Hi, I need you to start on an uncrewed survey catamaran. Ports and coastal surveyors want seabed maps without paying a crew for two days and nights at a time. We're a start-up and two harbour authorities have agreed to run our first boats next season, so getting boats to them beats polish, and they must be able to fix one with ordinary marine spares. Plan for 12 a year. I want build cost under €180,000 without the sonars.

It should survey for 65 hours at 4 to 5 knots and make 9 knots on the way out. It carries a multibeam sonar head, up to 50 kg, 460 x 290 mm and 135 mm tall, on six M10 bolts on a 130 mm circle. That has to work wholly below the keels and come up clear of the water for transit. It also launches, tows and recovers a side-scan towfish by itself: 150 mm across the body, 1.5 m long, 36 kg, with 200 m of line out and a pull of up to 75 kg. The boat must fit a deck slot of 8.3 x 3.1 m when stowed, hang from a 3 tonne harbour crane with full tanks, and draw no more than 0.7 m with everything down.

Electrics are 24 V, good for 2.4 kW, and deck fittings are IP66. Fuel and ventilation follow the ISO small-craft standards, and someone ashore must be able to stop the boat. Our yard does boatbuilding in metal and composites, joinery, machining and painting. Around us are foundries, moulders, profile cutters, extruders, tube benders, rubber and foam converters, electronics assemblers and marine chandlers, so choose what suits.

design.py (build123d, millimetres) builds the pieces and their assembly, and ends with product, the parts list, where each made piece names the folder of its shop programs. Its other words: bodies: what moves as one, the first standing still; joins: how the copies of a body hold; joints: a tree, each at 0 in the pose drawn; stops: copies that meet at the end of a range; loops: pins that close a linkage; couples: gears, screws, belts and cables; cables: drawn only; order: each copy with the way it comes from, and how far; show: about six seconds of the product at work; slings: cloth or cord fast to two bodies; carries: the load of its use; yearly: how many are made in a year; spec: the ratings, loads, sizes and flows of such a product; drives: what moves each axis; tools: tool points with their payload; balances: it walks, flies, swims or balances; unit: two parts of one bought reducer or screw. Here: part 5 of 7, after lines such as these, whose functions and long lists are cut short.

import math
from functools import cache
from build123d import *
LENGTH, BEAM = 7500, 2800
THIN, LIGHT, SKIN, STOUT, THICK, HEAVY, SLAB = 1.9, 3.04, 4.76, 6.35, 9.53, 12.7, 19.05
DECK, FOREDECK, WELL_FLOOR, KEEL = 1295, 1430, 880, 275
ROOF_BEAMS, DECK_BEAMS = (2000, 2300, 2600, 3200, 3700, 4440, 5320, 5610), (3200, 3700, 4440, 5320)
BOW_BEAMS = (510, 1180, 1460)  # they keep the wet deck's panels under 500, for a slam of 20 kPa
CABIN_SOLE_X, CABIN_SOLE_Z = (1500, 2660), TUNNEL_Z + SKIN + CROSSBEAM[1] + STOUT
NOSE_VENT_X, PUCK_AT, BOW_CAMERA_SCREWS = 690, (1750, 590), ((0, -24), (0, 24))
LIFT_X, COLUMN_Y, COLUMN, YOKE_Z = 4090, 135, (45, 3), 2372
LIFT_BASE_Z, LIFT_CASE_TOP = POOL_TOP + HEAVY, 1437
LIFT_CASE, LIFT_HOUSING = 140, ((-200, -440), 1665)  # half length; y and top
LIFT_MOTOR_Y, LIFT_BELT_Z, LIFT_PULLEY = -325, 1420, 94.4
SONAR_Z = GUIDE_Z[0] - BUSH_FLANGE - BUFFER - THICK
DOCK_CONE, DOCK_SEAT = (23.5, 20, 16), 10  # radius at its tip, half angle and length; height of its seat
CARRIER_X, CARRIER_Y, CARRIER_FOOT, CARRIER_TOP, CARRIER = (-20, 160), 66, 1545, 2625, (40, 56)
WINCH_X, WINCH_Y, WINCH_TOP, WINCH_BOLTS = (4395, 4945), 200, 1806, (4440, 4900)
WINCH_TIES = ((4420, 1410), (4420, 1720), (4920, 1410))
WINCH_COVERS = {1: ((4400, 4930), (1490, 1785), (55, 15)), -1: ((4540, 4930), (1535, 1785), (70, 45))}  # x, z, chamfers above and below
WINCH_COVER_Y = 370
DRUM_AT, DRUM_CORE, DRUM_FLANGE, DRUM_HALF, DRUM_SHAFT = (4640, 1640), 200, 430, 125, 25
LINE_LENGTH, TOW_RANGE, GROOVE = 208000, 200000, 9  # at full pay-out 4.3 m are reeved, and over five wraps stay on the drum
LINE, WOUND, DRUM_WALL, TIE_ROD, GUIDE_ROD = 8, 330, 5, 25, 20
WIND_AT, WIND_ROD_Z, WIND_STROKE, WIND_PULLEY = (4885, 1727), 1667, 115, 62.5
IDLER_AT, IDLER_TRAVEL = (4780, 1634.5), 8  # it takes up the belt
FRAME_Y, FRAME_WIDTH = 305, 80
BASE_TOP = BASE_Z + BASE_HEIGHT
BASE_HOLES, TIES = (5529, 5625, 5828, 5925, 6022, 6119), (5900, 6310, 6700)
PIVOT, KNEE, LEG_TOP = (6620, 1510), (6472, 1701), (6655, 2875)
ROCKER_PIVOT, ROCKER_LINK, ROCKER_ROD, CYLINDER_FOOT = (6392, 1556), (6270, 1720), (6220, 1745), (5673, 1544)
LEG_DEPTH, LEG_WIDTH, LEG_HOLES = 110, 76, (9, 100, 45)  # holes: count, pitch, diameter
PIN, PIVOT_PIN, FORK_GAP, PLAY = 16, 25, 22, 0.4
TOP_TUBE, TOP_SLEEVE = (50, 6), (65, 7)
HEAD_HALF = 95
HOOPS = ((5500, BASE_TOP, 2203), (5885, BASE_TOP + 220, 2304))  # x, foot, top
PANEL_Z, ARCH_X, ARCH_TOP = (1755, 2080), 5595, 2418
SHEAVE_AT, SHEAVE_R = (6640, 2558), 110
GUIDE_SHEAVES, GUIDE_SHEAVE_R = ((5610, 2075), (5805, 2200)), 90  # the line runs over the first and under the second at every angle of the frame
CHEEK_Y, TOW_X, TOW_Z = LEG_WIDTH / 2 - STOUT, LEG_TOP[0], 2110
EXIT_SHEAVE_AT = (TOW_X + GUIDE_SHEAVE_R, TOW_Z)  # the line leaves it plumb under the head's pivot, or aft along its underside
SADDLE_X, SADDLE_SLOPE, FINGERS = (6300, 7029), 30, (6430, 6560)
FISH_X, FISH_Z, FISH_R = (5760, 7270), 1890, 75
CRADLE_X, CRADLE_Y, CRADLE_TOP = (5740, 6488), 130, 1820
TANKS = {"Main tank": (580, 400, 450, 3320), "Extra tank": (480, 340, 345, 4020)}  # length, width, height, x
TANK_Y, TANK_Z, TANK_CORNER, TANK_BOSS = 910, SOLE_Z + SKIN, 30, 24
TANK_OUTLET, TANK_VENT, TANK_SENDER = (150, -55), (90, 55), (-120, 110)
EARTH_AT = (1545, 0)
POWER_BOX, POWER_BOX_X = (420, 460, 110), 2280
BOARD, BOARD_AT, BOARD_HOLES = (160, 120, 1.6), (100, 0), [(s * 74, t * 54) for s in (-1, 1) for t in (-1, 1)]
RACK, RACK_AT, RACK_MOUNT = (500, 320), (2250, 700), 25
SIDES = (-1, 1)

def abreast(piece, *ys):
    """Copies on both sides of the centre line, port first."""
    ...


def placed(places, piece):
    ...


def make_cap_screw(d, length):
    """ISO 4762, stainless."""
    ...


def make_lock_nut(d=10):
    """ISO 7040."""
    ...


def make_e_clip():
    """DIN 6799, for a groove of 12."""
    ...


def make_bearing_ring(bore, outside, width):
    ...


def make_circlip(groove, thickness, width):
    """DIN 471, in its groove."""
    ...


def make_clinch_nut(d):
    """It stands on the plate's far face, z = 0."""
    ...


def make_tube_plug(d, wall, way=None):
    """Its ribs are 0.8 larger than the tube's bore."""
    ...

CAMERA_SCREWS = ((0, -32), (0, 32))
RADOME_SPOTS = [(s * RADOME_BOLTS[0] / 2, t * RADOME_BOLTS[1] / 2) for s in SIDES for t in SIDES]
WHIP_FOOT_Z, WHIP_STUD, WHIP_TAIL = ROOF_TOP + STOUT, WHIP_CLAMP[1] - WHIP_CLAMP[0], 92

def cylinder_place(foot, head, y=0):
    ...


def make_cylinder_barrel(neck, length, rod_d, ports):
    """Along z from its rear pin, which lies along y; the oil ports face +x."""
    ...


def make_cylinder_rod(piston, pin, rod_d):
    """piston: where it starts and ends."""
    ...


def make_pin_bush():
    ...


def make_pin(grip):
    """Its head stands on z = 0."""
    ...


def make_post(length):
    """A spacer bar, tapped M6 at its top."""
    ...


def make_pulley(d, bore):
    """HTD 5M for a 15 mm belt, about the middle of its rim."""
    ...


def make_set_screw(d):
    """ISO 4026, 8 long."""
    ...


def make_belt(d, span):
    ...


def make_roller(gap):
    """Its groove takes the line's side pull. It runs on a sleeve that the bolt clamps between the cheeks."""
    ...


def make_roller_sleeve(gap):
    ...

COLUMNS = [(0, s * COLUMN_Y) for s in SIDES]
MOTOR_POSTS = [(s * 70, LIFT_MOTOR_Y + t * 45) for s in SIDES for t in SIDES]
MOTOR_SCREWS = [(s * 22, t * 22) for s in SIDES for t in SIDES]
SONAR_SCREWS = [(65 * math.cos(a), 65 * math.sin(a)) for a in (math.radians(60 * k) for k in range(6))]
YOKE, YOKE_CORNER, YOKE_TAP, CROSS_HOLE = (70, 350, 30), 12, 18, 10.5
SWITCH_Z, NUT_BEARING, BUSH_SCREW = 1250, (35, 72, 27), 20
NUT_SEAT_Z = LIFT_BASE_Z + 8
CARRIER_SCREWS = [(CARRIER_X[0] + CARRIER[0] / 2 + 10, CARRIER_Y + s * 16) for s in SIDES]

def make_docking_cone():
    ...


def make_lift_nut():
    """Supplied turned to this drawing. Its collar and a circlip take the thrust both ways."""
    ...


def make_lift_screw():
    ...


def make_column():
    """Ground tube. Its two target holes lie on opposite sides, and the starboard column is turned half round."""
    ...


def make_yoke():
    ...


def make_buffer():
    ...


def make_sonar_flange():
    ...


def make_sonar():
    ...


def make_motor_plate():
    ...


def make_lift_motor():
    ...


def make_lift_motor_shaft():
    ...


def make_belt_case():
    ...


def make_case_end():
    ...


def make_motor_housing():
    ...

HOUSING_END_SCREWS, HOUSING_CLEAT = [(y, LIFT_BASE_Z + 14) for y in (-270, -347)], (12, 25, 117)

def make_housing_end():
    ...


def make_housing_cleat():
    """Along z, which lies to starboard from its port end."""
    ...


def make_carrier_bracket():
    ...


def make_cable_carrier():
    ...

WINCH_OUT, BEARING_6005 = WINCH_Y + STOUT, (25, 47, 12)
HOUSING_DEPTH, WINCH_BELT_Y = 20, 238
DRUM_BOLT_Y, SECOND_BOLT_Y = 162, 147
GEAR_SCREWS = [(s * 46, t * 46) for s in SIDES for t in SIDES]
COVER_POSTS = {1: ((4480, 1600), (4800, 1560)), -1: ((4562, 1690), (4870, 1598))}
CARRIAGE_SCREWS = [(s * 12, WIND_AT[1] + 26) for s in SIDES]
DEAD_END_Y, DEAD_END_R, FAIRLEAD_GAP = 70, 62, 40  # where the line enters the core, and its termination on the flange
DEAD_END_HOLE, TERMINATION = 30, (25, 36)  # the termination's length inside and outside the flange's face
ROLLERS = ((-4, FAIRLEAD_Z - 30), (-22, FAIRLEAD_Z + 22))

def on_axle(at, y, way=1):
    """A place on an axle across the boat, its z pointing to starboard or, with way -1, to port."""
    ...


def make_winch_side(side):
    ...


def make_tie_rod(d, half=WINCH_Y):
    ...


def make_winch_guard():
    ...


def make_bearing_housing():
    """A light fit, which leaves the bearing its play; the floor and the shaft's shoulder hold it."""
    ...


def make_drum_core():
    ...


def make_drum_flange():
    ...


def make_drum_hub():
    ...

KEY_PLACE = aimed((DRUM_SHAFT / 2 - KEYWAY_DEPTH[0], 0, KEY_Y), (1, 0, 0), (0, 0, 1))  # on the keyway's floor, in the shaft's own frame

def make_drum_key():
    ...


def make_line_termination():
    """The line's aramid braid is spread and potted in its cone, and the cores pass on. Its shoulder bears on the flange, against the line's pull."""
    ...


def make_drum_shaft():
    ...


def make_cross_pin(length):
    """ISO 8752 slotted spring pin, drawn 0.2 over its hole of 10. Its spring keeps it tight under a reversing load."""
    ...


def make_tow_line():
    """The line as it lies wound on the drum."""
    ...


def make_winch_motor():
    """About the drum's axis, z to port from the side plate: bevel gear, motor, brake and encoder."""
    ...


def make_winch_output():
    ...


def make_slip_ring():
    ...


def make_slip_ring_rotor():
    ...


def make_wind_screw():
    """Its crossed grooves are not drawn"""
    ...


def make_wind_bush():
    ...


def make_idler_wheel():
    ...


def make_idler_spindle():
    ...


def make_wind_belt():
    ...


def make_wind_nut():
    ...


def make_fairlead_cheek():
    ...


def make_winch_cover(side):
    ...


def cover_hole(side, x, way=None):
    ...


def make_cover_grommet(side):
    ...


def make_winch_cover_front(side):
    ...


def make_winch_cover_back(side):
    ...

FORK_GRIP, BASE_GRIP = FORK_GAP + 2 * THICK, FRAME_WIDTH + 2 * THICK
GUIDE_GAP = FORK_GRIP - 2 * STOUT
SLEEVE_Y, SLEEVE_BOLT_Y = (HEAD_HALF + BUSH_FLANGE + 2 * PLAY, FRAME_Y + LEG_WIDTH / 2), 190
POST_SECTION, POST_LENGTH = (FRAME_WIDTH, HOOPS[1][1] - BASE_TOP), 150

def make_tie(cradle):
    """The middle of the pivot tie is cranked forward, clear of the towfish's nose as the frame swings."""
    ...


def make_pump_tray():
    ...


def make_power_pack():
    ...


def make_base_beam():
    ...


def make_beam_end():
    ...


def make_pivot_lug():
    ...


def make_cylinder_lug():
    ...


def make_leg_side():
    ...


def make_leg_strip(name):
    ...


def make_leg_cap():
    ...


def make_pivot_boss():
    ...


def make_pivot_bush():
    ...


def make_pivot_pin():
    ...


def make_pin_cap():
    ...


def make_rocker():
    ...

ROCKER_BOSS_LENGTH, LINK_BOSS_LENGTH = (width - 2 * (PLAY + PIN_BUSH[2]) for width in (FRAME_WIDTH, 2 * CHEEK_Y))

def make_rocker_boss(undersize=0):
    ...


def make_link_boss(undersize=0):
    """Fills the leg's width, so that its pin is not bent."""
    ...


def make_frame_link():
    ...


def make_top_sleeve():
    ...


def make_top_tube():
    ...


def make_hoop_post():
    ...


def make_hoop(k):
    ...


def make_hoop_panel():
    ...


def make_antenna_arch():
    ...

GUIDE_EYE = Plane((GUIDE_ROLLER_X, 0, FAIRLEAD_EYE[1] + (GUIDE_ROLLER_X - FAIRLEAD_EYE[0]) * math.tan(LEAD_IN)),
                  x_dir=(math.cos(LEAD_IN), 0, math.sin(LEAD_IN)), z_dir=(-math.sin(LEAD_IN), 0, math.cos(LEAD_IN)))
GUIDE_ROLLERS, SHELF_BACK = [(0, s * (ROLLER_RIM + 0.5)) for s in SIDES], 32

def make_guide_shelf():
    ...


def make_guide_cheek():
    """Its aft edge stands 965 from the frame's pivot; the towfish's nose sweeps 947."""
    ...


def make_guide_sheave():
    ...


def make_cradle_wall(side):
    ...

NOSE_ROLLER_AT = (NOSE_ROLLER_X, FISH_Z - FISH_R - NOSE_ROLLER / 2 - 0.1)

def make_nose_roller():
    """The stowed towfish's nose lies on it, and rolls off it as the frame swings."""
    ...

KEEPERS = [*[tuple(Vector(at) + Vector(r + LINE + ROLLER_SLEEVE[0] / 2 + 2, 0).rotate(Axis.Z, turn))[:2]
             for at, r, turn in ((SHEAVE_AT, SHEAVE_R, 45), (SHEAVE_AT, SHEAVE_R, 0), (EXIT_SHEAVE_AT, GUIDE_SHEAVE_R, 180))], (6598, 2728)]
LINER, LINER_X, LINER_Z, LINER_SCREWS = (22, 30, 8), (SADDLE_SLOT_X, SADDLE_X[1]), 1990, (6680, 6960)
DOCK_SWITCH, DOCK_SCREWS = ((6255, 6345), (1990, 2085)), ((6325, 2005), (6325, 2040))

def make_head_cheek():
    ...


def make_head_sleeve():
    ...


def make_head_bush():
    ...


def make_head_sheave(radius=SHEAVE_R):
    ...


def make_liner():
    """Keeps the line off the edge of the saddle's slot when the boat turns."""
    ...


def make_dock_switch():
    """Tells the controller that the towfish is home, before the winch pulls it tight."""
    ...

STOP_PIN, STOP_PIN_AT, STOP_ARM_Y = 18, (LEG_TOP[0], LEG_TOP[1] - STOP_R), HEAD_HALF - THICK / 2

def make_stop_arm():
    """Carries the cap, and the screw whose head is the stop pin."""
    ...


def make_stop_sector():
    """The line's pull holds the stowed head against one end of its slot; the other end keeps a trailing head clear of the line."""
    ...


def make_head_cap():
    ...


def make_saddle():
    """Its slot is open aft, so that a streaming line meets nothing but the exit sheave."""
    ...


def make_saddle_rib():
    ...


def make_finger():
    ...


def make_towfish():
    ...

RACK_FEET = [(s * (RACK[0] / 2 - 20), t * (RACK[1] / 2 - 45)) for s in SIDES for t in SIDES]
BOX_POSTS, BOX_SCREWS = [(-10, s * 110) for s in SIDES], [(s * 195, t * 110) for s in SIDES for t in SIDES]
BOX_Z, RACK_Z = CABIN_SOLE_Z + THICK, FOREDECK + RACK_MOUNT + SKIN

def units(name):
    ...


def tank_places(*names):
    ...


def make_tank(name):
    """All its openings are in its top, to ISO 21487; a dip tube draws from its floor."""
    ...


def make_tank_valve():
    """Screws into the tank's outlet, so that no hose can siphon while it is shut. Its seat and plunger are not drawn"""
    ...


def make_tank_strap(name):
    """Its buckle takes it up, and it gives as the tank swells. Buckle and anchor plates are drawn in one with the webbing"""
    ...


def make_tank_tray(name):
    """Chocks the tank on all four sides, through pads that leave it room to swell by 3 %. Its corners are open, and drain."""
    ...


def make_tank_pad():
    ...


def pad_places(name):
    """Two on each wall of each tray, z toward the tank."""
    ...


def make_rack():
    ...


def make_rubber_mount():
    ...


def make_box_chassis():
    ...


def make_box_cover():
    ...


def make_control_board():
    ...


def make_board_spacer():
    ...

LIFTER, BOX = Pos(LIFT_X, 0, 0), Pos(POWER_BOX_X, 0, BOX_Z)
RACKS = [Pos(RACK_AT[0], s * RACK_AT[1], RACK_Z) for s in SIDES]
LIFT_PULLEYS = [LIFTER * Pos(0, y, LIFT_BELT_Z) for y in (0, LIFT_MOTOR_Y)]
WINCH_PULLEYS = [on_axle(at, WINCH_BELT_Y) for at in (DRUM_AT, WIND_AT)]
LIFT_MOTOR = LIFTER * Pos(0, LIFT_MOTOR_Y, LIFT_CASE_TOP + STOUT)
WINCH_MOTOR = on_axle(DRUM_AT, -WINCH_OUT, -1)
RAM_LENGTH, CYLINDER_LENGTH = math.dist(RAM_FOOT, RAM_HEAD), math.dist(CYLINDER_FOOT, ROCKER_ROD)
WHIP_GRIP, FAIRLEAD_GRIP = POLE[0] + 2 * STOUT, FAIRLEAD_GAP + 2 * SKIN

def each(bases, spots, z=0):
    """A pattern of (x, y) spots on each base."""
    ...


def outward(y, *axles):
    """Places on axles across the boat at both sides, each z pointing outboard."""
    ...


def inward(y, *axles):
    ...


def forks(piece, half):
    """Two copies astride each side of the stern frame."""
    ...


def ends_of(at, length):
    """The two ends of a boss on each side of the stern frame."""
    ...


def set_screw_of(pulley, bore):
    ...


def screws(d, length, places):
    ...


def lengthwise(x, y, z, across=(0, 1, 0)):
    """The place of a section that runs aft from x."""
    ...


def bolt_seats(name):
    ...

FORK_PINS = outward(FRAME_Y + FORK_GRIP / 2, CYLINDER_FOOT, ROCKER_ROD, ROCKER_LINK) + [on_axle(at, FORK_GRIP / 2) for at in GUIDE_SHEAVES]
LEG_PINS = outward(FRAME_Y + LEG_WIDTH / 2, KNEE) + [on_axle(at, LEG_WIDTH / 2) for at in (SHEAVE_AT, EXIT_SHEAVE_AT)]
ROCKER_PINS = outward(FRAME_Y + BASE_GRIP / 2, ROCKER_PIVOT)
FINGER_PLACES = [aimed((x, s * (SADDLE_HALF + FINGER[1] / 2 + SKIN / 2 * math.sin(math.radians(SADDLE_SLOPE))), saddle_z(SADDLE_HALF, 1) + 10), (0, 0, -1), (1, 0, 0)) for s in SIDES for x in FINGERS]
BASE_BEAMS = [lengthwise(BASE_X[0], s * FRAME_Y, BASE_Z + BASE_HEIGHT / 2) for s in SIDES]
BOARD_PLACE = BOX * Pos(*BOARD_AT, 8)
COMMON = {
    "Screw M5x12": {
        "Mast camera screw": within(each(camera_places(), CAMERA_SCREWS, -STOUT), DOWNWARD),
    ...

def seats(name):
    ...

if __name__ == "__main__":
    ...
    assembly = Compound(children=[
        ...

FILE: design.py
        LIFTER * Pos(0, 0, NUT_SEAT_Z - NUT_BEARING[2]) * make_bearing_ring(46.1, *NUT_BEARING[1:]),  # Nut bearing outer ring-1
        LIFTER * Pos(0, 0, NUT_SEAT_Z - NUT_BEARING[2]) * make_bearing_ring(NUT_BEARING[0], 46, NUT_BEARING[2]),  # Nut bearing inner ring-1
        LIFTER * Pos(0, 0, NUT_SEAT_Z) * make_lift_nut(),  # Lift nut-1
        LIFTER * Pos(0, 0, NUT_SEAT_Z - NUT_BEARING[2] - 1.5) * make_circlip(33, 1.5, 3.9),  # Nut circlip-1
        LIFTER * make_lift_screw(),  # Lift screw-1
        LIFT_PULLEYS[0] * make_pulley(LIFT_PULLEY, 35),  # Nut pulley-1
        LIFT_PULLEYS[1] * make_pulley(LIFT_PULLEY, 14),  # Lift motor pulley-1
        *placed(map(set_screw_of, [*LIFT_PULLEYS, *WINCH_PULLEYS, on_axle(DRUM_AT, WINCH_OUT + 69)], (35, 12, DRUM_SHAFT, 14, DRUM_SHAFT)), make_set_screw(6)),  # Set screw
        LIFT_PULLEYS[0] * Rot(0, 0, -90) * make_belt(LIFT_PULLEY, -LIFT_MOTOR_Y),  # Lift belt-1
        *placed(each([LIFTER], MOTOR_POSTS, LIFT_BASE_Z), make_post(LIFT_CASE_TOP - LIFT_BASE_Z)),  # Motor post
        LIFTER * Pos(0, LIFT_MOTOR_Y, 0) * make_motor_plate(),  # Motor plate-1
        LIFT_MOTOR * make_lift_motor(),  # Lift motor-1
        LIFT_MOTOR * make_lift_motor_shaft(),  # Lift motor shaft-1
        LIFTER * make_belt_case(),  # Belt case-1
        LIFTER * make_case_end(),  # Belt case end-1
        LIFTER * Pos(-LIFT_CASE, 0, 0) * make_motor_housing(),  # Motor housing-1
        *placed([LIFTER * Pos(x, 0, 0) for x in (-LIFT_CASE - THIN, LIFT_CASE)], make_housing_end()),  # Motor housing end
        *placed([on_axle((LIFT_X + s * (LIFT_CASE - HOUSING_CLEAT[0] / 2), LIFT_BASE_Z + HOUSING_CLEAT[1] / 2), HOUSING_END_SCREWS[1][0] - 20) for s in SIDES], make_housing_cleat()),  # Housing cleat
        *placed([place * Rot(0, 0, turn) for place, turn in zip(each([LIFTER], COLUMNS), (0, 180))], make_column()),  # Column
        *placed(each([LIFTER], COLUMNS, YOKE_Z + YOKE[2]), make_tube_plug(*COLUMN, (0, 10))),  # Column plug
        *placed(each([LIFTER], COLUMNS, YOKE_Z - DOCK_CONE[2]), make_docking_cone()),  # Docking cone
        *placed(each([LIFTER], COLUMNS, SONAR_Z + THICK), make_buffer()),  # Buffer
        LIFTER * Pos(0, 0, YOKE_Z + YOKE[2]) * make_yoke(),  # Yoke-1
        LIFTER * make_sonar_flange(),  # Sonar flange-1
        LIFTER * Pos(0, 0, SONAR_Z) * make_sonar(),  # Sonar-1
        LIFTER * Pos(0, CARRIER_Y, 0) * make_carrier_bracket(),  # Carrier bracket-1
        LIFTER * Pos(0, CARRIER_Y, 0) * make_cable_carrier(),  # Cable carrier-1
        *screws(5, 16, each([LIFTER], CARRIER_SCREWS, YOKE_Z + YOKE[2] + 4)),  # Carrier head screw

        make_winch_side(-1),  # Port winch side-1
        make_winch_side(1),  # Starboard winch side-1
        *placed([on_axle(at, 0) for at in WINCH_TIES], make_tie_rod(TIE_ROD)),  # Tie rod
        on_axle((WIND_AT[0], WIND_ROD_Z), 0) * make_tie_rod(GUIDE_ROD),  # Guide rod-1
        make_winch_guard(),  # Winch guard-1
        *placed([place * Rot(0, 0, turn) for place, turn in zip(inward(WINCH_Y, DRUM_AT), (180, 0))], make_bearing_housing()),  # Bearing housing
        *placed(outward(WINCH_Y - HOUSING_DEPTH, DRUM_AT), make_bearing_ring(32.1, *BEARING_6005[1:])),  # Drum bearing outer ring
        *placed(outward(WINCH_Y - HOUSING_DEPTH, DRUM_AT), make_bearing_ring(DRUM_SHAFT, 32, BEARING_6005[2])),  # Drum bearing inner ring
        on_axle(DRUM_AT, -DRUM_HALF) * make_drum_core(),  # Drum core-1
        *placed(outward(DRUM_HALF, DRUM_AT), make_drum_flange()),  # Drum flange
        *placed(outward(DRUM_HALF, DRUM_AT), make_drum_hub()),  # Drum hub
        on_axle(DRUM_AT, 0) * make_drum_shaft(),  # Drum shaft-1
        *placed([lengthwise(DRUM_AT[0] - 25, -DRUM_BOLT_Y, DRUM_AT[1]), Pos(DRUM_AT[0], -SECOND_BOLT_Y, DRUM_AT[1] - 25)], make_cross_pin(50)),  # Cross pin
        on_axle(DRUM_AT, 0) * KEY_PLACE * make_drum_key(),  # Drum key-1
        on_axle((DRUM_AT[0], DRUM_AT[1] + DEAD_END_R), DRUM_HALF + STOUT) * make_line_termination(),  # Line termination-1
        on_axle(DRUM_AT, 0) * make_tow_line(),  # Tow line-1
        WINCH_MOTOR * make_winch_motor(),  # Winch motor-1
        WINCH_MOTOR * make_winch_output(),  # Winch motor output-1
        on_axle(DRUM_AT, WINCH_OUT) * make_slip_ring(),  # Slip ring-1
        on_axle(DRUM_AT, WINCH_OUT + 47) * make_slip_ring_rotor(),  # Slip ring rotor-1
        WINCH_PULLEYS[0] * make_pulley(WIND_PULLEY, DRUM_SHAFT),  # Drum pulley-1
        WINCH_PULLEYS[1] * make_pulley(WIND_PULLEY, 16),  # Wind pulley-1
        make_wind_belt(),  # Wind belt-1
        on_axle(IDLER_AT, WINCH_BELT_Y) * make_idler_wheel(),  # Idler wheel-1
        on_axle(IDLER_AT, WINCH_BELT_Y) * make_idler_spindle(),  # Idler spindle-1
        on_axle(WIND_AT, 0) * make_wind_screw(),  # Wind screw-1
        *placed(inward(WINCH_Y, WIND_AT), make_wind_bush()),  # Wind bush
        Pos(WIND_AT[0], 0, 0) * make_wind_nut(),  # Wind nut-1
        *abreast(Pos(WIND_AT[0], 0, 0) * make_fairlead_cheek(), (FAIRLEAD_GRIP - SKIN) / 2),  # Fairlead cheek
        *placed([on_axle((WIND_AT[0] + x, z), 0) for x, z in ROLLERS], make_roller(FAIRLEAD_GAP)),  # Fairlead roller
        *placed([on_axle((WIND_AT[0] + x, z), -FAIRLEAD_GAP / 2) for x, z in ROLLERS], make_roller_sleeve(FAIRLEAD_GAP)),  # Fairlead sleeve
        *placed([on_axle(at, s * WINCH_OUT, s) for s in SIDES for at in COVER_POSTS[s]], make_post(WINCH_COVER_Y - THIN - WINCH_OUT)),  # Cover post
        Pos(WINCH_COVERS[-1][0][0], 0, 0) * make_winch_cover(-1),  # Motor cover-1
        Pos(WINCH_COVERS[-1][0][0] - THIN, 0, 0) * make_winch_cover_front(-1),  # Motor cover front-1
        Pos(WINCH_COVERS[-1][0][1], 0, 0) * make_winch_cover_back(-1),  # Motor cover back-1
        Pos(WINCH_COVERS[1][0][0], 0, 0) * make_winch_cover(1),  # Belt cover-1
        Pos(WINCH_COVERS[1][0][0] - THIN, 0, 0) * make_winch_cover_front(1),  # Belt cover front-1
        Pos(WINCH_COVERS[1][0][1], 0, 0) * make_winch_cover_back(1),  # Belt cover back-1
        lengthwise(*cover_hole(-1, WINCH_COVERS[-1][0][1] + THIN)) * make_cover_grommet(-1),  # Motor grommet-1
        lengthwise(*cover_hole(1, WINCH_COVERS[1][0][1] + THIN)) * make_cover_grommet(1),  # Cover grommet-1

        make_pump_tray(),  # Pump tray-1
        *placed([Pos(x, 0, 0) for x in TIES[:2]], make_tie(True)),  # Cradle tie
        Pos(TIES[2], 0, 0) * make_tie(False),  # Pivot tie-1
        *placed(BASE_BEAMS, make_base_beam()),  # Base beam
        *placed(BASE_BEAMS, make_beam_end()),  # Beam end
        *forks(make_pivot_lug(), (BASE_GRIP - THICK) / 2),  # Pivot lug
        *forks(make_cylinder_lug(), (FORK_GRIP - THICK) / 2),  # Cylinder lug
        *placed([lengthwise(HOOPS[1][0] - POST_LENGTH / 2, s * FRAME_Y, BASE_TOP + POST_SECTION[1] / 2) for s in SIDES], make_hoop_post()),  # Hoop post
        Pos(HOOPS[0][0], 0, 0) * make_hoop(0),  # Fore guard hoop-1
        Pos(HOOPS[1][0], 0, 0) * make_hoop(1),  # Aft guard hoop-1
        *placed([Pos((HOOPS[0][0] + HOOPS[1][0]) / 2, s * FRAME_Y, 0) * Rot(0, 0, 180 * (s < 0)) for s in SIDES], make_hoop_panel()),  # Guard panel
        Pos(ARCH_X, 0, 0) * make_antenna_arch(),  # Antenna arch-1
        *abreast(make_guide_cheek(), (FORK_GRIP - STOUT) / 2),  # Guide cheek
        *placed([on_axle(at, 0) for at in GUIDE_SHEAVES], make_guide_sheave()),  # Guide sheave
        *placed([GUIDE_EYE.offset(s * (FORK_GRIP - STOUT) / 2).location for s in SIDES], make_guide_shelf()),  # Guide shelf
        *placed(each([GUIDE_EYE.location], GUIDE_ROLLERS), make_roller(GUIDE_GAP)),  # Guide roller
        *placed(each([GUIDE_EYE.location], GUIDE_ROLLERS, -GUIDE_GAP / 2), make_roller_sleeve(GUIDE_GAP)),  # Guide sleeve
        *screws(10, 55, bolt_seats("guide")),  # Guide bolt
        make_power_pack(),  # Power pack-1
        make_cradle_wall(-1),  # Port cradle wall-1
        make_cradle_wall(1),  # Starboard cradle wall-1
        on_axle(NOSE_ROLLER_AT, 0) * make_tie_rod(GUIDE_ROD, CRADLE_Y),  # Nose axle-1
        on_axle(NOSE_ROLLER_AT, PLAY - CRADLE_Y) * make_nose_roller(),  # Nose roller-1
        *forks(make_leg_side(), (LEG_WIDTH - STOUT) / 2),  # Leg side
        *abreast(make_leg_strip("front"), FRAME_Y),  # Leg front
        *abreast(make_leg_strip("back"), FRAME_Y),  # Leg back
        *abreast(make_leg_cap(), FRAME_Y),  # Leg cap
        *placed(outward(FRAME_Y - LEG_WIDTH / 2, PIVOT), make_pivot_boss()),  # Pivot boss
        *placed(ends_of(PIVOT, LEG_WIDTH), make_pivot_bush()),  # Pivot bush
        *placed(outward(FRAME_Y + BASE_GRIP / 2, PIVOT), make_pivot_pin()),  # Pivot pin
        *placed(inward(FRAME_Y - BASE_GRIP / 2, PIVOT), make_pin_cap()),  # Pin cap
        *placed(outward(SLEEVE_Y[0], LEG_TOP), make_top_sleeve()),  # Top sleeve

        *abreast(make_stop_sector(), SLEEVE_Y[0] + THICK / 2),  # Stop sector
        on_axle(LEG_TOP, 0) * make_top_tube(),  # Top tube-1
        *placed(outward(SLEEVE_Y[1], LEG_TOP), make_tube_plug(*TOP_TUBE)),  # Top tube plug
        *screws(10, 80, bolt_seats("sleeve")),  # Sleeve bolt
        *forks(make_rocker(), (FORK_GRIP - THICK) / 2),  # Rocker
        *placed(outward(FRAME_Y - ROCKER_BOSS_LENGTH / 2, ROCKER_PIVOT), make_rocker_boss()),  # Rocker boss
        *abreast(make_frame_link(), FRAME_Y),  # Frame link
        *placed(outward(FRAME_Y - LINK_BOSS_LENGTH / 2, KNEE), make_link_boss()),  # Link boss
        *placed([cylinder_place(CYLINDER_FOOT, ROCKER_ROD, s * FRAME_Y) for s in SIDES], make_cylinder_barrel(45, 470, 20, (75, 425))),  # Frame cylinder
        *placed([cylinder_place(CYLINDER_FOOT, ROCKER_ROD, s * FRAME_Y) for s in SIDES], make_cylinder_rod((60, 95), CYLINDER_LENGTH, 20)),  # Frame cylinder rod
        *placed(FORK_PINS, make_pin(FORK_GRIP)),  # Fork pin
        *placed(LEG_PINS, make_pin(LEG_WIDTH)),  # Leg pin
        *placed(ROCKER_PINS, make_pin(BASE_GRIP)),  # Rocker pin
        *abreast(make_head_cheek(), (LEG_WIDTH - STOUT) / 2),  # Head cheek
        on_axle(LEG_TOP, -HEAD_HALF) * make_head_sleeve(),  # Head sleeve-1
        *placed(outward(HEAD_HALF, LEG_TOP), make_head_bush()),  # Head bush
        *abreast(make_stop_arm(), STOP_ARM_Y),  # Stop arm
        *screws(12, 30, outward(HEAD_HALF, STOP_PIN_AT)),  # Stop pin
        make_head_cap(),  # Head cap-1
        make_saddle(),  # Saddle-1
        *placed(FINGER_PLACES, make_finger()),  # Saddle finger
        *placed([Pos(x, 0, 0) * Rot(0, 0, turn) for turn in (180, 0) for x in FINGERS], make_saddle_rib()),  # Saddle rib
        *placed([lengthwise(LINER_X[0], s * (CHEEK_Y - LINER[0] / 2), LINER_Z) for s in SIDES], make_liner()),  # Slot liner
        make_dock_switch(),  # Dock switch-1
        on_axle(SHEAVE_AT, 0) * make_head_sheave(),  # Head sheave-1
        on_axle(EXIT_SHEAVE_AT, 0) * make_head_sheave(GUIDE_SHEAVE_R),  # Exit sheave-1
        *placed([on_axle(at, -CHEEK_Y) for at in KEEPERS], make_roller_sleeve(2 * CHEEK_Y)),  # Keeper sleeve
        lengthwise(0, 0, FISH_Z, (0, 0, -1)) * make_towfish(),  # Towfish-1

        *placed(tank_places("Main tank"), make_tank_tray("Main tank")),  # Main tank tray
        *placed(tank_places("Main tank"), make_tank("Main tank")),  # Main tank
        *placed(tank_places("Main tank"), make_tank_strap("Main tank")),  # Main tank strap
        *placed(tank_places("Extra tank"), make_tank_tray("Extra tank")),  # Extra tank tray
        *placed(tank_places("Extra tank"), make_tank("Extra tank")),  # Extra tank
        *placed(tank_places("Extra tank"), make_tank_strap("Extra tank")),  # Extra tank strap
        *placed([place for name in TANKS for place in pad_places(name)], make_tank_pad()),  # Tank pad
        *placed([place for name in TANKS for place in each(tank_places(name), [TANK_OUTLET], TANKS[name][2] + TANK_BOSS)], make_tank_valve()),  # Tank valve
        *units("Starter battery"),  # Starter battery
        *units("Engine control"),  # Engine control
        *units("Water separator"),  # Water separator
        *units("Extinguisher"),  # Extinguisher
        *units("Bilge pump"),  # Bilge pump
        *units("Blower"),  # Blower
        *units("Service battery"),  # Service battery
        *units("Inverter"),  # Inverter
        *units("Charger"),  # Charger
        *units("Motion sensor"),  # Motion sensor
        *units("Main switch"),  # Main switch
        *units("Pump fuses"),  # Pump fuses
        *units("Sonar interface"),  # Sonar interface
        *units("Stop receiver"),  # Stop receiver
        Pos(*EARTH_AT, CABIN_SOLE_Z) * make_cap_screw(6, 8),  # Earth screw-1
        *placed(each(RACKS, RACK_FEET, FOREDECK - RACK_Z), make_rubber_mount()),  # Rubber mount
        *placed(RACKS, make_rack()),  # Rack
        *units("Computer"),  # Computer
        *units("Radio"),  # Radio
        *units("Network switch"),  # Network switch
        BOX * make_box_chassis(),  # Power chassis-1
        *units("Motor driver"),  # Motor driver
        *units("Contactor"),  # Contactor
        *units("Fuse block"),  # Fuse block
        *placed(each([BOARD_PLACE], BOARD_HOLES, -8), make_board_spacer()),  # Board spacer
        BOARD_PLACE * make_control_board(),  # Control board-1
        *screws(3, 16, each([BOARD_PLACE], BOARD_HOLES, BOARD[2])),  # Board screw
        *placed(each([BOX], BOX_POSTS), make_post(POWER_BOX[2])),  # Power box post
        BOX * make_box_cover(),  # Power box cover-1

        *screws(5, 12, seats("Screw M5x12")),  # Screw M5x12
        *screws(6, 10, seats("Screw M6x10")),  # Screw M6x10
        *screws(6, 12, seats("Screw M6x12")),  # Screw M6x12
        *screws(6, 16, seats("Screw M6x16")),  # Screw M6x16
        *screws(6, 20, seats("Screw M6x20")),  # Screw M6x20
        *screws(8, 16, seats("Screw M8x16")),  # Screw M8x16
        *screws(8, 20, seats("Screw M8x20")),  # Screw M8x20
        *screws(10, 25, seats("Bolt M10x25")),  # Bolt M10x25
        *screws(10, 65, seats("Bolt M10x65")),  # Bolt M10x65
        *screws(10, 90, seats("Bolt M10x90")),  # Bolt M10x90
        *placed(seats("Lock nut M10"), make_lock_nut()),  # Lock nut M10
        *placed(seats("Lock nut M12"), make_lock_nut(12)),  # Lock nut M12
        *placed(seats("Clinch nut M6"), make_clinch_nut(6)),  # Clinch nut M6
        *placed(seats("Pin clip"), make_e_clip()),  # Pin clip
        *placed(seats("Linkage bush"), make_pin_bush()),  # Linkage bush
    ])


# ---------------------------------------------------------------- the list of pieces, each with its count

PLATE, SECTION, BENDING_TUBE = "aluminium 5052-H32", "aluminium 6061-T6", "aluminium 6061-T4"
STAINLESS, ACETAL, RUBBER, FOAM = "stainless steel 316", "acetal (POM)", "rubber EPDM", "foam"  # closed-cell EPDM, and nitrile for the tank pads
ORANGE, BLACK, GREY, PALE, ANTIFOULING = "#ee7420 paint", "#333335 paint", "#a2a4a6 paint", "#c8cacc paint", "#85878a paint"
BARE, STEEL, DARK_PLASTIC, WHITE_PLASTIC = "aluminium", "stainless steel", "black plastic", "white plastic"
OUTBOARD = "outboard motor 37 kW 12 V with power trim and 24 V steering"
WINCH_GEAR = "brushless helical-bevel gear motor 24 V 750 W, 75:1, 40 rpm, 160 N m, with brake and encoder"
IDLER = "toothed idler HTD 5M, 40 teeth, on a spindle with sealed bearings"
FRAME_CYLINDER = "hydraulic cylinder 32/20 x 350 with bushed eyes and CAN stroke sensor"


def made(material, finish, counts):
    return [(name, count, {"folder": name.lower().replace(" ", "_"), "material": material, "finish": finish}) for name, count in counts.items()]


def standard(size, counts):
    """All are stainless, and the bearings sealed. A screw without a lock nut goes in with thread-locker, which also parts it from the aluminium."""
    return [(name, count, {"bought": size, "material": STEEL, "finish": STEEL}) for name, count in counts.items()]


def common(name):
    return {name: len(seats(name))}


def bought(name, count, what, grams, material, finish, threads=(), **more):
    return [(name, count, {"bought": what, "grams": grams, "material": material, "finish": finish, **({"threads": list(threads)} if threads else {}), **more})]


def thread(male, d, start, end, pitch=None):
    return {"male": male, "d": d, "pitch": pitch or {5: 0.8, 6: 1, 8: 1.25, 10: 1.5, 12: 1.75, 16: 2}[d], "from": list(start), "to": list(end)}


def stud(d, length, pitch=None):
    return [thread(True, d, (0, 0, 0), (0, 0, -length), pitch)]


def tapped(d, spots, depth):
    return [thread(False, d, (x, y, 0), (x, y, depth)) for x, y in spots]


def pulley(name, teeth, bore, grams):
    return bought(name, 1, f"timing pulley HTD 5M, {teeth} teeth, bore {bore}", grams, "aluminium", BARE, [thread(False, 6, (bore / 2 + 9, 0, -16), (bore / 2, 0, -16))])


PIECES = [
    *made(PLATE, ORANGE, {
        "Fore inner wall": 2, "Aft inner wall": 2, "Tunnel bow": 1, "Tunnel roof": 1, "Pool trunk": 2, "Fore shelf": 2, "Aft shelf": 2,
        "Port fore lower side": 1, "Starboard fore lower side": 1, "Aft lower side": 2, "Port fore topside": 1, "Starboard fore topside": 1,
        "Port aft topside": 1, "Starboard aft topside": 1, "Transom": 2, "Transom pad": 2, "Well floor": 2, "Outer horn wall": 2, "Inner horn wall": 2, "Horn cap": 2,
        "Quarter cap": 2, "Foredeck": 2, "Side deck": 2, "Bridge deck": 1, "Aft bridge deck": 1, "Chain plate": 4, "Duct flange": 2, "Step web": 1, "Aft web": 2, "Step bulkhead": 2, "Well bulkhead": 2,
        "Cabin roof": 1, "Cabin aft wall": 1, "Cabin side": 2, "Cabin bow": 2, "Cabin cheek": 2, "Cabin inner cheek": 2, "Cabin nose side": 2, "Cabin nose": 1,
        "Cabin recess side": 2, "Cabin recess": 1, "Cabin platform": 1, "Hatch coaming": 4, "Hatch lid": 4, "Door coaming": 1, "Door": 1,
        "Vent box": 2, "Inner vent side": 2, "Outer vent side": 2, "Hood side": 2, "Hood back": 1, "Hood throat": 1, "Hood grille": 1, "Tow doubler": 1, "Tow lug": 4,
        "Motor cover": 1, "Motor cover front": 1, "Motor cover back": 1, "Belt cover": 1, "Belt cover front": 1, "Belt cover back": 1}),
    *made(PLATE, ANTIFOULING, {"Port fore bottom": 1, "Starboard fore bottom": 1, "Aft bottom": 2}),
    *made(PLATE, BARE, {
        "Bow web": 1, "Peak frame": 2, "Collision bulkhead": 2, "First frame": 2, "Second frame": 2, "Third frame": 2, "Fore hatch frame": 2, "Ring frame": 6,
        "Tank bulkhead": 2, "Aft hatch frame": 2, "Well frame": 2, "Inner transom knee": 2, "Outer transom knee": 2, "Mid sole": 2, "Aft sole": 2, "Cabin sole": 1, "Pump bracket": 6,
        "Main tank tray": 2, "Extra tank tray": 2, "Rack": 2, "Power chassis": 1, "Power box cover": 1}),
    *made(PLATE, BLACK, {
        "Port fore fender bar": 1, "Starboard fore fender bar": 1, "Bow fender bar": 1, "Side fender bar": 2, "Quarter fender bar": 2, "Side louvre": 2, "Front louvre": 2, "Lifting eye": 4, "Eye doubler": 2,
        "Fore fender ledge": 2, "Bow fender ledge": 1, "Side fender ledge": 2, "Quarter fender ledge": 2,
        "Light screen": 2, "Drum flange": 2, "Antenna arch": 1, "Port cradle wall": 1, "Starboard cradle wall": 1}),
    *made(PLATE, GREY, {
        "Plinth": 2, "Plinth end": 4, "Lower mast deck": 1, "Upper mast deck": 1, "Whip foot": 2, "Whip cheek": 4, "Pole lug": 2, "Port winch side": 1,
        "Starboard winch side": 1, "Winch guard": 1, "Fairlead cheek": 2, "Pump tray": 1, "Cradle tie": 2, "Pivot tie": 1, "Pivot lug": 4, "Cylinder lug": 4,
        "Guard panel": 2, "Guide cheek": 2, "Leg side": 4, "Leg front": 2, "Leg back": 2, "Rocker": 4, "Frame link": 2, "Head cheek": 2, "Head cap": 1, "Saddle": 1,
        "Beam end": 2, "Guide shelf": 2, "Leg cap": 2, "Stop sector": 2, "Stop arm": 2, "Saddle rib": 4}),
    *made(PLATE, PALE, {
        "Pool flange": 1, "Rail eye": 2, "Grab rail pad": 4, "Gland plate": 2, "Lifter base": 1, "Bearing cap": 1, "Motor plate": 1, "Belt case": 1, "Belt case end": 1, "Carrier bracket": 1, "Motor housing": 1, "Motor housing end": 2}),
    *made(SECTION, BARE, {"Crossbeam": 15, "Fore stringer": 4, "Mid stringer": 8, "Aft stringer": 10, "Power box post": 2, "Nut housing": 1, "Bearing housing": 2, "Yoke": 1}),
    *made(SECTION, ANTIFOULING, {"Keel bar": 2}),
    *made(SECTION, ORANGE, {"Rail pad": 14, "Antenna step": 1, "Tow bar": 1, "Blower duct": 2}),
    *made(SECTION, PALE, {"Deck rail": 2, "Guide tube": 2, "Motor post": 4, "Housing cleat": 2, "Bow rail aft foot": 2, "Bow rail fore foot": 2, "Bow rung": 1}),
    *made(SECTION, GREY, {
        "Mast rung": 4, "Light boss": 2, "Whip pole": 2, "Tie rod": 3, "Cover post": 4, "Base beam": 2, "Hoop post": 2,
        "Pivot boss": 2, "Top sleeve": 2, "Rocker boss": 2, "Link boss": 2, "Head sleeve": 1, "Saddle finger": 4}),
    *made(SECTION, BLACK, {
        "Dog post": 20, "Mast strut": 2, "Drum core": 1, "Drum hub": 2, "Upper outer cage foot": 2, "Upper inner cage foot": 2, "Lower outer cage foot": 2, "Lower inner cage foot": 2,
        "Cage post": 4, "Port outer cage brace": 1, "Starboard outer cage brace": 1, "Port inner cage brace": 1, "Starboard inner cage brace": 1}),
    *made(BENDING_TUBE, ORANGE, {"Tank vent": 4}),
    *made(BENDING_TUBE, PALE, {"Grab rail": 2, "Bow rail": 2}),
    *made(BENDING_TUBE, GREY, {"Lower mast hoop": 2, "Upper mast hoop": 2, "Fore guard hoop": 1, "Aft guard hoop": 1}),
    *made(BENDING_TUBE, BLACK, {"Port upper cage hoop": 1, "Starboard upper cage hoop": 1, "Port lower cage hoop": 1, "Starboard lower cage hoop": 1}),
    *made(STAINLESS, STEEL, {
        "Drag link": 2, "Guard ring": 4, "Guard rib": 6, "Guard hanger": 2, "Guard shoe": 2, "Column": 2, "Sonar flange": 1, "Guide rod": 1, "Drum shaft": 1, "Pivot pin": 2, "Pin cap": 2,
        "Fairlead sleeve": 2, "Guide sleeve": 2, "Keeper sleeve": 4, "Top tube": 1, "Fork pin": 8, "Leg pin": 4, "Rocker pin": 2, "Docking cone": 2, "Nose axle": 1}),
    *made(ACETAL, DARK_PLASTIC, {
        "Column bush": 2, "Docking bush": 2, "Wind bush": 2, "Pivot bush": 4, "Head bush": 2, "Fairlead roller": 2, "Guide roller": 2, "Guide sheave": 2,
        "Head sheave": 1, "Exit sheave": 1, "Slot liner": 2}),
    *made(RUBBER, "#38383a rubber", {"Port fore fender": 1, "Starboard fore fender": 1, "Bow fender": 1, "Side fender": 2, "Quarter fender": 2}),
    *made(FOAM, "black foam", {"Hatch gasket": 4, "Door gasket": 1, "Gland gasket": 2, "Tank pad": 32}),
    *made("FR4", "green", {"Control board": 1}),

    *standard("ISO4762 M3x16", {"Board screw": 4}),
    *standard("ISO4762 M4x8", {"Bush screw": 4}),
    *standard("ISO4762 M5x8", {"Louvre screw": 16}),
    *standard("ISO4762 M5x12", common("Screw M5x12")),
    *standard("ISO4762 M5x16", {"Carrier head screw": 2}),
    *standard("ISO4762 M6x8", {"Earth screw": 1}),
    *standard("ISO4762 M6x10", common("Screw M6x10")),
    *standard("ISO4762 M6x12", common("Screw M6x12")),
    *standard("ISO4762 M6x16", common("Screw M6x16")),
    *standard("ISO4762 M6x20", common("Screw M6x20")),
    *standard("ISO4762 M8x16", common("Screw M8x16")),
    *standard("ISO4762 M8x20", common("Screw M8x20")),
    *standard("ISO4762 M8x25", {"Lifter bolt": 4}),
    *standard("ISO4762 M10x25", common("Bolt M10x25")),
    *standard("ISO4762 M10x30", {"Skeg bolt": 2}),
    *standard("ISO4762 M10x40", {"Stay bolt": 2}),
    *standard("ISO4762 M10x55", {"Guide bolt": 2}),
    *standard("ISO4762 M10x65", common("Bolt M10x65")),
    *standard("ISO4762 M10x80", {"Sleeve bolt": 2}),
    *standard("ISO4762 M10x90", common("Bolt M10x90")),
    *standard("ISO4762 M12x30", {"Stop pin": 2}),
    *standard("ISO4762 M12x65", {"Engine bolt": 8}),
    *standard("ISO10642 M6x20", {"Guard screw": 4}),
    *standard("TAPPING 6.3x50", {"Fender screw": 37}),
    *standard("ISO7040 M10", common("Lock nut M10")),
    *standard("ISO7040 M12", common("Lock nut M12")),
    *standard("ISO4035 M12", {"Stud nut": 4}),
    *standard("CLINCH M5", {"Louvre nut": 16}),
    *standard("CLINCH M6", common("Clinch nut M6")),
    *standard("ISO4026 M6x8", {"Set screw": 5}),
    *bought("Cross pin", 2, "slotted spring pin ISO 8752 10 x 50, heavy duty, stainless", 20, "stainless spring steel", STEEL),
    *standard("DIN6799 12", common("Pin clip")),
    *standard("BEARING 6005", {"Drum bearing outer ring": 2, "Drum bearing inner ring": 2}),
    *bought("Nut bearing outer ring", 1, "sealed double-row angular ball bearing 3207, stainless", 300, STEEL, STEEL),
    *bought("Nut bearing inner ring", 1, "sealed double-row angular ball bearing 3207, stainless", 140, STEEL, STEEL),
    *bought("Nut circlip", 1, "shaft circlip DIN 471 35 x 1.5", 4, "stainless spring steel", STEEL, flexible=True),
    *bought("Engine washer", 8, "large washer ISO 7093 M12, stainless", 22, STEEL, STEEL),
    *bought("Linkage bush", 10, "flanged polymer plain bush 16 x 18 x 17, flange 24, for 80 MPa in sea water", 2, "PA6-GF30", DARK_PLASTIC),

    *bought("Anode", 2, "weld-on aluminium hull anode", 430, "aluminium", BARE),
    *bought("Cleat", 4, "weld-on aluminium cross bollard 210", 300, "aluminium", PALE),
    *bought("Skin fitting", 3, "clam-shell skin fitting 32 with non-return flap, tail for 25 hose", 80, "PA6-GF30", WHITE_PLASTIC),
    *bought("Scoop", 1, "large clam-shell skin fitting 32 with non-return flap, tail for 25 hose", 250, "PA6-GF30", WHITE_PLASTIC),
    *bought("Flame screen", 4, "push-on tank vent boot for 16 tube, with stainless flame gauze", 10, "rubber NBR", "black rubber"),
    *bought("Deck fill", 4, "petrol deck fill for 38 hose, with cap", 280, STEEL, STEEL),
    *bought("Breather", 2, "low mushroom vent 40 with membrane, IP66", 40, "ASA", "#c8cacc plastic"),
    *bought("Nose vent", 1, "pressure-equalising vent 20 with membrane, IP67", 20, "PA6", "#a2a4a6 plastic"),
    *[entry for name in ("Well hatch", "Peak hatch") for entry in bought(name, 2, "watertight inspection hatch 200 with screw-in lid", 450, "ASA", DARK_PLASTIC)],
    *bought("Drain plug", 4, "hull drain plug M20x1.5 with seal", 10, "PA6-GF30", DARK_PLASTIC, stud(20, 12, 1.5)),
    *bought("Dog lever", 20, "adjustable clamping lever 95, M10x30", 110, STEEL, DARK_PLASTIC, stud(10, 30)),
    *[entry for name, count in (("Well gland", 8), ("Deck gland", 8), ("Hose gland", 4), ("Control gland", 2))
      for entry in bought(name, count, "cable gland M25x1.5 IP68", 20, "PA6", DARK_PLASTIC, stud(25, 10, 1.5))],
    *[entry for hand in ("Port", "Starboard") for web in ("step", "aft")
      for entry in bought(f"{hand} {web} transit", 1, f"gas-tight round multi-cable transit 100, {hand.lower()} {web} set of inserts", 450, "rubber NBR", "black rubber")],
    *bought("Plinth grommet", 2, "snap-in membrane cable entry for a 40 hole, IP66", 12, "rubber", "black rubber", flexible=True),
    *bought("Loom grommet", 2, "open rubber grommet for a 100 mm hole, 5 mm panel", 12, "rubber", "black rubber", flexible=True),
    *bought("Wall grommet", 10, "open rubber grommet for a 140 mm hole, 5 mm panel", 17, "rubber", "black rubber", flexible=True),
    *[entry for name in ("Whip gland", "Blower gland") for entry in bought(name, 2, "cable gland M20x1.5 IP68", 12, "PA6", DARK_PLASTIC, stud(20, 10, 1.5))],
    *bought("Motor grommet", 1, "membrane grommet for a 40 mm hole, 2 mm panel, two cables", 7, "rubber", "black rubber", flexible=True),
    *bought("Cover grommet", 1, "membrane grommet for a 25 mm hole, 2 mm panel, cables 9 to 14", 3, "rubber", "black rubber", flexible=True),
    *bought("Stop button", 2, "emergency stop button 22 mm, two breaking contacts, IP67", 70, "PA6", "red plastic", stud(22, 13, 1)),
    *bought("Stop button nut", 2, "ring nut M22x1", 5, "PA6", DARK_PLASTIC, [thread(False, 22, (0, 0, 0), (0, 0, 6), 1)]),
    *bought("Red light", 1, "LED side light, red, 24 V 2 W", 250, "PC", "red plastic", stud(12, 12)),
    *bought("Green light", 1, "LED side light, green, 24 V 2 W", 250, "PC", "green plastic", stud(12, 12)),
    *bought("Mast camera", 4, "marine network camera, PoE 5 W", 700, "aluminium", PALE, tapped(5, CAMERA_SCREWS, 10)),
    *bought("Mast camera lens", 4, "marine network camera, PoE 5 W", 30, "glass", DARK_PLASTIC),
    *bought("Bow camera", 1, "day and thermal camera, PoE 15 W", 4200, "aluminium", PALE, tapped(5, BOW_CAMERA_SCREWS, 12)),
    *bought("Radar", 1, "solid-state radar dome 18 inch, 24 V 25 W", 7400, "ASA", WHITE_PLASTIC, tapped(8, RADOME_SPOTS, 18)),
    *bought("Weather sensor", 1, "ultrasonic weather sensor, 24 V 2 W", 400, "ASA", WHITE_PLASTIC, stud(12, 14)),
    *bought("Puck antenna", 2, "4G puck antenna", 120, "ASA", "#a2a4a6 plastic", stud(6, 8)),
    *bought("Satellite antenna", 2, "GNSS survey antenna on a stem", 650, "ASA", WHITE_PLASTIC, stud(12, 14)),
    *bought("Short whip", 2, "Wi-Fi whip antenna 450", 220, "glass fibre", "#c8cacc plastic", stud(12, 14)),
    *bought("Long whip", 2, "data-link whip antenna 750", 450, "glass fibre", "#c8cacc plastic", stud(16, WHIP_STUD)),
    *bought("Whip clamp", 2, "antenna clamp for 36 tube, M16", 110, "aluminium", PALE, tapped(16, [(0, 0)], -WHIP_STUD)),
    *bought("Pole plug", 2, "ribbed tube plug 36 x 3", 9, "rubber", "black rubber"),
    *bought("Whip stay", 2, "locking telescopic stay 550", 700, "aluminium", GREY),

    *bought("Clamp bracket", 2, OUTBOARD, 7500, "aluminium", "#4a4c4e paint"),
    *bought("Swivel bracket", 2, OUTBOARD, 8300, "aluminium", "#4a4c4e paint"),
    *bought("Engine leg", 2, OUTBOARD, 40000, "aluminium", "#8a8c8e paint"),
    *bought("Powerhead", 2, OUTBOARD, 48000, "aluminium", "#4a4c4e paint"),
    *bought("Cowl", 2, OUTBOARD, 6500, "ABS", "#8a8c8e paint"),
    *bought("Propeller", 2, OUTBOARD, 1900, "aluminium", BLACK),
    *bought("Tilt barrel", 2, OUTBOARD, 3500, "aluminium", "#4a4c4e paint"),
    *bought("Tilt rod", 2, OUTBOARD, 600, STEEL, "chrome"),
    *bought("Steering barrel", 2, OUTBOARD, 3200, "aluminium", BLACK),
    *bought("Steering rod", 2, OUTBOARD, 1800, STEEL, "chrome"),

    *bought("Lift screw", 1, "lead screw Tr24x5, stainless, with bronze nut", 3400, STEEL, STEEL),
    *bought("Lift nut", 1, "lead screw Tr24x5, stainless, with bronze nut", 390, "bronze", "bronze"),
    *bought("Lift motor", 1, "brushless gear motor 24 V 200 W, 10:1, with encoder", 3100, "aluminium", BLACK, tapped(6, MOTOR_SCREWS, 14)),
    *bought("Lift motor shaft", 1, "brushless gear motor 24 V 200 W, 10:1, with encoder", 100, "steel", "steel"),
    *pulley("Nut pulley", 60, 35, 350),
    *pulley("Lift motor pulley", 60, 14, 380),
    *bought("Lift belt", 1, "timing belt HTD 950-5M-15", 55, "rubber", "black rubber"),
    *bought("Proximity switch", 2, "inductive proximity switch M12x1, range 4, 24 V, IP68", 30, STEEL, STEEL, [thread(True, 12, (0, 0, 0), (0, 0, 45), 1)]),
    *bought("Switch lock nut", 2, "thin nut M12x1", 4, STEEL, STEEL, [thread(False, 12, (0, 0, 0), (0, 0, 4), 1)]),
    *bought("Column plug", 2, "ribbed tube plug 45 x 3 with a cable hole", 14, "rubber", "black rubber"),
    *bought("Top tube plug", 2, "ribbed tube plug 50 x 6", 16, "rubber", "black rubber"),
    *bought("Buffer", 2, "rubber buffer ring 45 x 68 x 12", 30, "rubber", "black rubber"),
    *bought("Sonar", 1, "multibeam echo sounder head, 24 V 60 W", 14500, "titanium", DARK_PLASTIC, tapped(10, SONAR_SCREWS, -22)),
    *bought("Cable carrier", 1, "cable carrier chain 40 x 56, R 90", 1500, "PA6-GF30", DARK_PLASTIC,
            [thread(False, 5, *[(CARRIER_X[1] - CARRIER[0] / 2 + depth, s * 20, CARRIER_FOOT + 25) for depth in (0, 12)]) for s in SIDES]),
    *bought("Winch motor", 1, WINCH_GEAR, 13500, "aluminium", GREY, tapped(8, GEAR_SCREWS, 18)),
    *bought("Winch motor output", 1, WINCH_GEAR, 900, "steel", "steel"),
    *bought("Slip ring", 1, "slip ring, 8 ways, bore 25, IP67", 850, "aluminium", BLACK),
    *bought("Slip ring rotor", 1, "slip ring, 8 ways, bore 25, IP67", 150, "aluminium", BARE, [thread(False, 6, (20, 0, 6), (DRUM_SHAFT / 2, 0, 6))]),
    *pulley("Drum pulley", 40, DRUM_SHAFT, 160),
    *pulley("Wind pulley", 40, 16, 170),
    *bought("Wind belt", 1, "timing belt HTD 740-5M-15", 43, "rubber", "black rubber"),
    *bought("Idler wheel", 1, IDLER, 130, "aluminium", BARE),
    *bought("Idler spindle", 1, IDLER, 150, STEEL, STEEL),
    *bought("Wind screw", 1, "self-reversing lead screw 22 x 8 with follower block", 1250, STEEL, STEEL),
    *bought("Wind nut", 1, "self-reversing lead screw 22 x 8 with follower block", 600, "aluminium", GREY, [thread(False, 6, (x, -20, z), (x, 20, z)) for x, z in CARRIAGE_SCREWS]),
    *bought("Tow line", 1, f"aramid tow line with signal cores, 8 mm, {LINE_LENGTH // 1000} m, breaking at 20 kN", 15600, "rope", "#55575a rubber"),
    *bought("Line termination", 1, "potted strain termination for 8 mm aramid tow line, M25x1.5, 10 kN", 220, STEEL, STEEL, stud(25, TERMINATION[0], 1.5)),
    *bought("Drum key", 1, "parallel key DIN 6885 A 8 x 7 x 80, stainless", 35, STEEL, STEEL),
    *bought("Power pack", 1, "hydraulic power pack 24 V 800 W, 120 bar, with valve, load-holding checks and 5 l tank", 19000, "aluminium", GREY),
    *bought("Frame cylinder", 2, FRAME_CYLINDER, 2400, STEEL, GREY),
    *bought("Frame cylinder rod", 2, FRAME_CYLINDER, 1450, STEEL, "chrome"),
    *bought("Dock switch", 1, "inductive proximity switch in a block housing, range 15, 24 V, IP68", 450, "PA6-GF30", GREY,
            [thread(False, 6, (x, -CHEEK_Y, z), (x, CHEEK_Y, z)) for x, z in DOCK_SCREWS]),
    *bought("Nose roller", 1, "keel roller 80 x 260, bore 20", 1400, "rubber", "black rubber"),
    *bought("Towfish", 1, "side-scan sonar towfish, 30 W", 36000, STEEL, GREY, prop=True),

    *[entry for name, litres, grams in (("Main tank", 95, 7000), ("Extra tank", 50, 4800)) for top in [TANKS[name][2] + TANK_BOSS] for entry in (
        *bought(name, 2, f"petrol tank {litres} l with dip tube and ignition-protected CAN sender", grams, "HDPE", DARK_PLASTIC, [thread(False, 14, (*TANK_OUTLET, top), (*TANK_OUTLET, top - 14), 1.5)]),
        *bought(f"{name} strap", 2, f"tank strap for {litres} l, nylon webbing 50 with buckle and stainless anchor plates, 10 kN", 280, "webbing", "black fabric"))],
    *bought("Tank valve", 4, "ignition-protected anti-siphon solenoid valve for petrol, normally closed, M14x1.5 to 10 hose, 24 V 7 W, with suppressor", 320, "brass", "brass", stud(14, 12, 1.5)),
    *bought("Starter battery", 2, "AGM starter battery 12 V 70 Ah in its box, with isolator and 30 A fuse", 21000, "PP", DARK_PLASTIC),
    *bought("Water separator", 2, "petrol filter and water separator, two inlets and one outlet for 10 hose", 900, "aluminium", BARE),
    *bought("Engine control", 2, "CAN throttle and shift control for push-pull cables, with start and trim relays, 12 V, 60 W moving and 6 W holding", 3200, "aluminium", BLACK),
    *bought("Extinguisher", 2, "automatic fire extinguisher 2 kg in its bracket, with a sealed contact that breaks on discharge", 4000, "steel", "red paint"),
    *bought("Bilge pump", 6, "ignition-protected automatic bilge pump 24 V 50 W with non-return valve, for 25 hose", 600, "ABS", "blue plastic"),
    *bought("Blower", 2, "ignition-proof bilge blower 24 V 40 W", 600, "ABS", WHITE_PLASTIC),
    *bought("Service battery", 2, "LiFePO4 battery 24 V 230 Ah, 200 A, with protection and thermistor", 39000, "ABS", "blue plastic"),
    *bought("Inverter", 1, "inverter 24 V to 230 V, 1500 W, with earthed socket and RCD", 7500, "aluminium", "blue paint"),
    *bought("Charger", 2, "isolated charger 12 V to 24 V, 6 A, that cuts out under 13 V", 1800, "aluminium", "blue paint"),
    *bought("Motion sensor", 1, "inertial and GNSS navigation unit, 24 V 6 W", 900, "aluminium", BLACK),
    *bought("Main switch", 1, "two-circuit battery isolator 300 A with fuses of 250 A and 40 A", 600, "PC", "red plastic"),
    *bought("Pump fuses", 1, "fuse block 30 A with negative bus and 8 blade ways", 200, "PA6", DARK_PLASTIC),
    *bought("Sonar interface", 2, "sonar interface unit, 24 V 8 W, that puts supply and Ethernet on one cable for a head of up to 100 W", 900, "aluminium", BLACK),
    *bought("Stop receiver", 1, "UHF emergency stop receiver, 24 V 2 W, with a 4 A safety contact that opens on command", 350, "aluminium", "yellow paint"),
    *bought("Computer", 2, "fanless computer, 24 V 60 W", 3800, "aluminium", BLACK),
    *bought("Radio", 1, "data-link radio and 4G router, 24 V 20 W", 900, "aluminium", GREY),
    *bought("Network switch", 1, "PoE network switch, 24 V 60 W", 800, "aluminium", GREY),
    *bought("Motor driver", 4, "motor driver 24 V, two channels of 80 A peak, CAN, brake output", 400, "aluminium", BLACK),
    *bought("Contactor", 1, "contactor 200 A, coil 24 V", 450, "PA6", DARK_PLASTIC),
    *bought("Fuse block", 1, "fuse block 300 A with negative bus, bolt-down fuses of 175 and 100 A, and 12 blade ways on a feed of their own", 380, "PA6", DARK_PLASTIC),
    *bought("Rubber mount", 8, "rubber mount 30 x 25, M6", 45, "rubber", "black rubber", [*stud(6, 10), thread(False, 6, (0, 0, RACK_MOUNT), (0, 0, RACK_MOUNT - 9))]),
    *bought("Board spacer", 4, "spacer 3.2 x 6 x 8", 0.2, "PA6", WHITE_PLASTIC),
]
COUNT = {name: count for name, count, _ in PIECES}
USES = {use: [f"{name}-{k}" for k, owner in enumerate((u for u in uses for _ in uses[u]), 1) if owner == use] for name, uses in COMMON.items() for use in uses}
HANDS = ("port", "starboard")


def copies(*names):
    """The copies of pieces or of uses, port first. A name without its hand means both hands; one with its number, that copy."""
    found = []
    for name in names:
        if name in COUNT:
            found += [f"{name}-{k + 1}" for k in range(COUNT[name])]
        elif name in USES:
            found += USES[name]
        else:
            found += [name] if name[-1].isdigit() else [f"{hand.title()} {name.lower()}-1" for hand in HANDS]
    return found


def numbered(name, *numbers):
    return [copies(name)[k - 1] for k in numbers]


def half(k, *names):
    """The port (0) or starboard (1) half of each piece's copies."""
    return [copy for every in map(copies, names) for copy in every[k * len(every) // 2:(k + 1) * len(every) // 2]]


def join(how, first, *others):
    """Joins each copy of a piece to those of the others that lie on its side or at its place."""
    a, joins = copies(first) if isinstance(first, str) else first, []
    for b in (copies(other) if isinstance(other, str) else other for other in others):
        n = max(len(a), len(b))
        joins += [[a[k * len(a) // n], b[k * len(b) // n], how] for k in range(n)]
    return joins


def weld(first, *others):
    return join("weld", first, *others)


def beams(row, fore=0, aft=LENGTH):
    """The crossbeams of one row that lie between two stations."""
    spots = [(xs, x) for xs in (ROOF_BEAMS, DECK_BEAMS, BOW_BEAMS) for x in xs]
    return [copy for copy, (xs, x) in zip(copies("Crossbeam"), spots) if xs == row and fore < x < aft]


def each_side(name, *numbers):
    """The same copies of the port half and of the starboard half."""
    return [half(k, name)[n - 1] for k in (0, 1) for n in numbers]


RINGS = [each_side("Ring frame", n) for n in (1, 2, 3)]
FORE_FRAME_NAMES = ("Peak frame", "Collision bulkhead", "First frame", "Second frame", "Third frame", "Step bulkhead", "Fore hatch frame")
AFT_FRAME_NAMES = ("Ring frame", "Tank bulkhead", "Aft hatch frame", "Well bulkhead", "Well frame")
RACK_NUTS = numbered("Rack nut", 1, 2, 5, 6, 3, 4, 7, 8)

JOINS = [
    *weld("Tunnel roof", "Tunnel bow", "Fore inner wall", "Aft inner wall", "Step web", "Aft web", "Pool trunk"),
    *weld("Tunnel bow", "Step web", "Foredeck", beams(BOW_BEAMS), "Bow web"),
    *weld("Fore inner wall", "Aft inner wall", "Tunnel bow", "Bow web", "Step web", "Keel bar", "Fore stringer", "Cabin sole", *FORE_FRAME_NAMES),
    *weld("Fore inner wall", "Fore lower side", "Side deck", "Bridge deck"),
    *weld("Aft web-1", "Aft inner wall", "Bridge deck", "Aft bridge deck"),
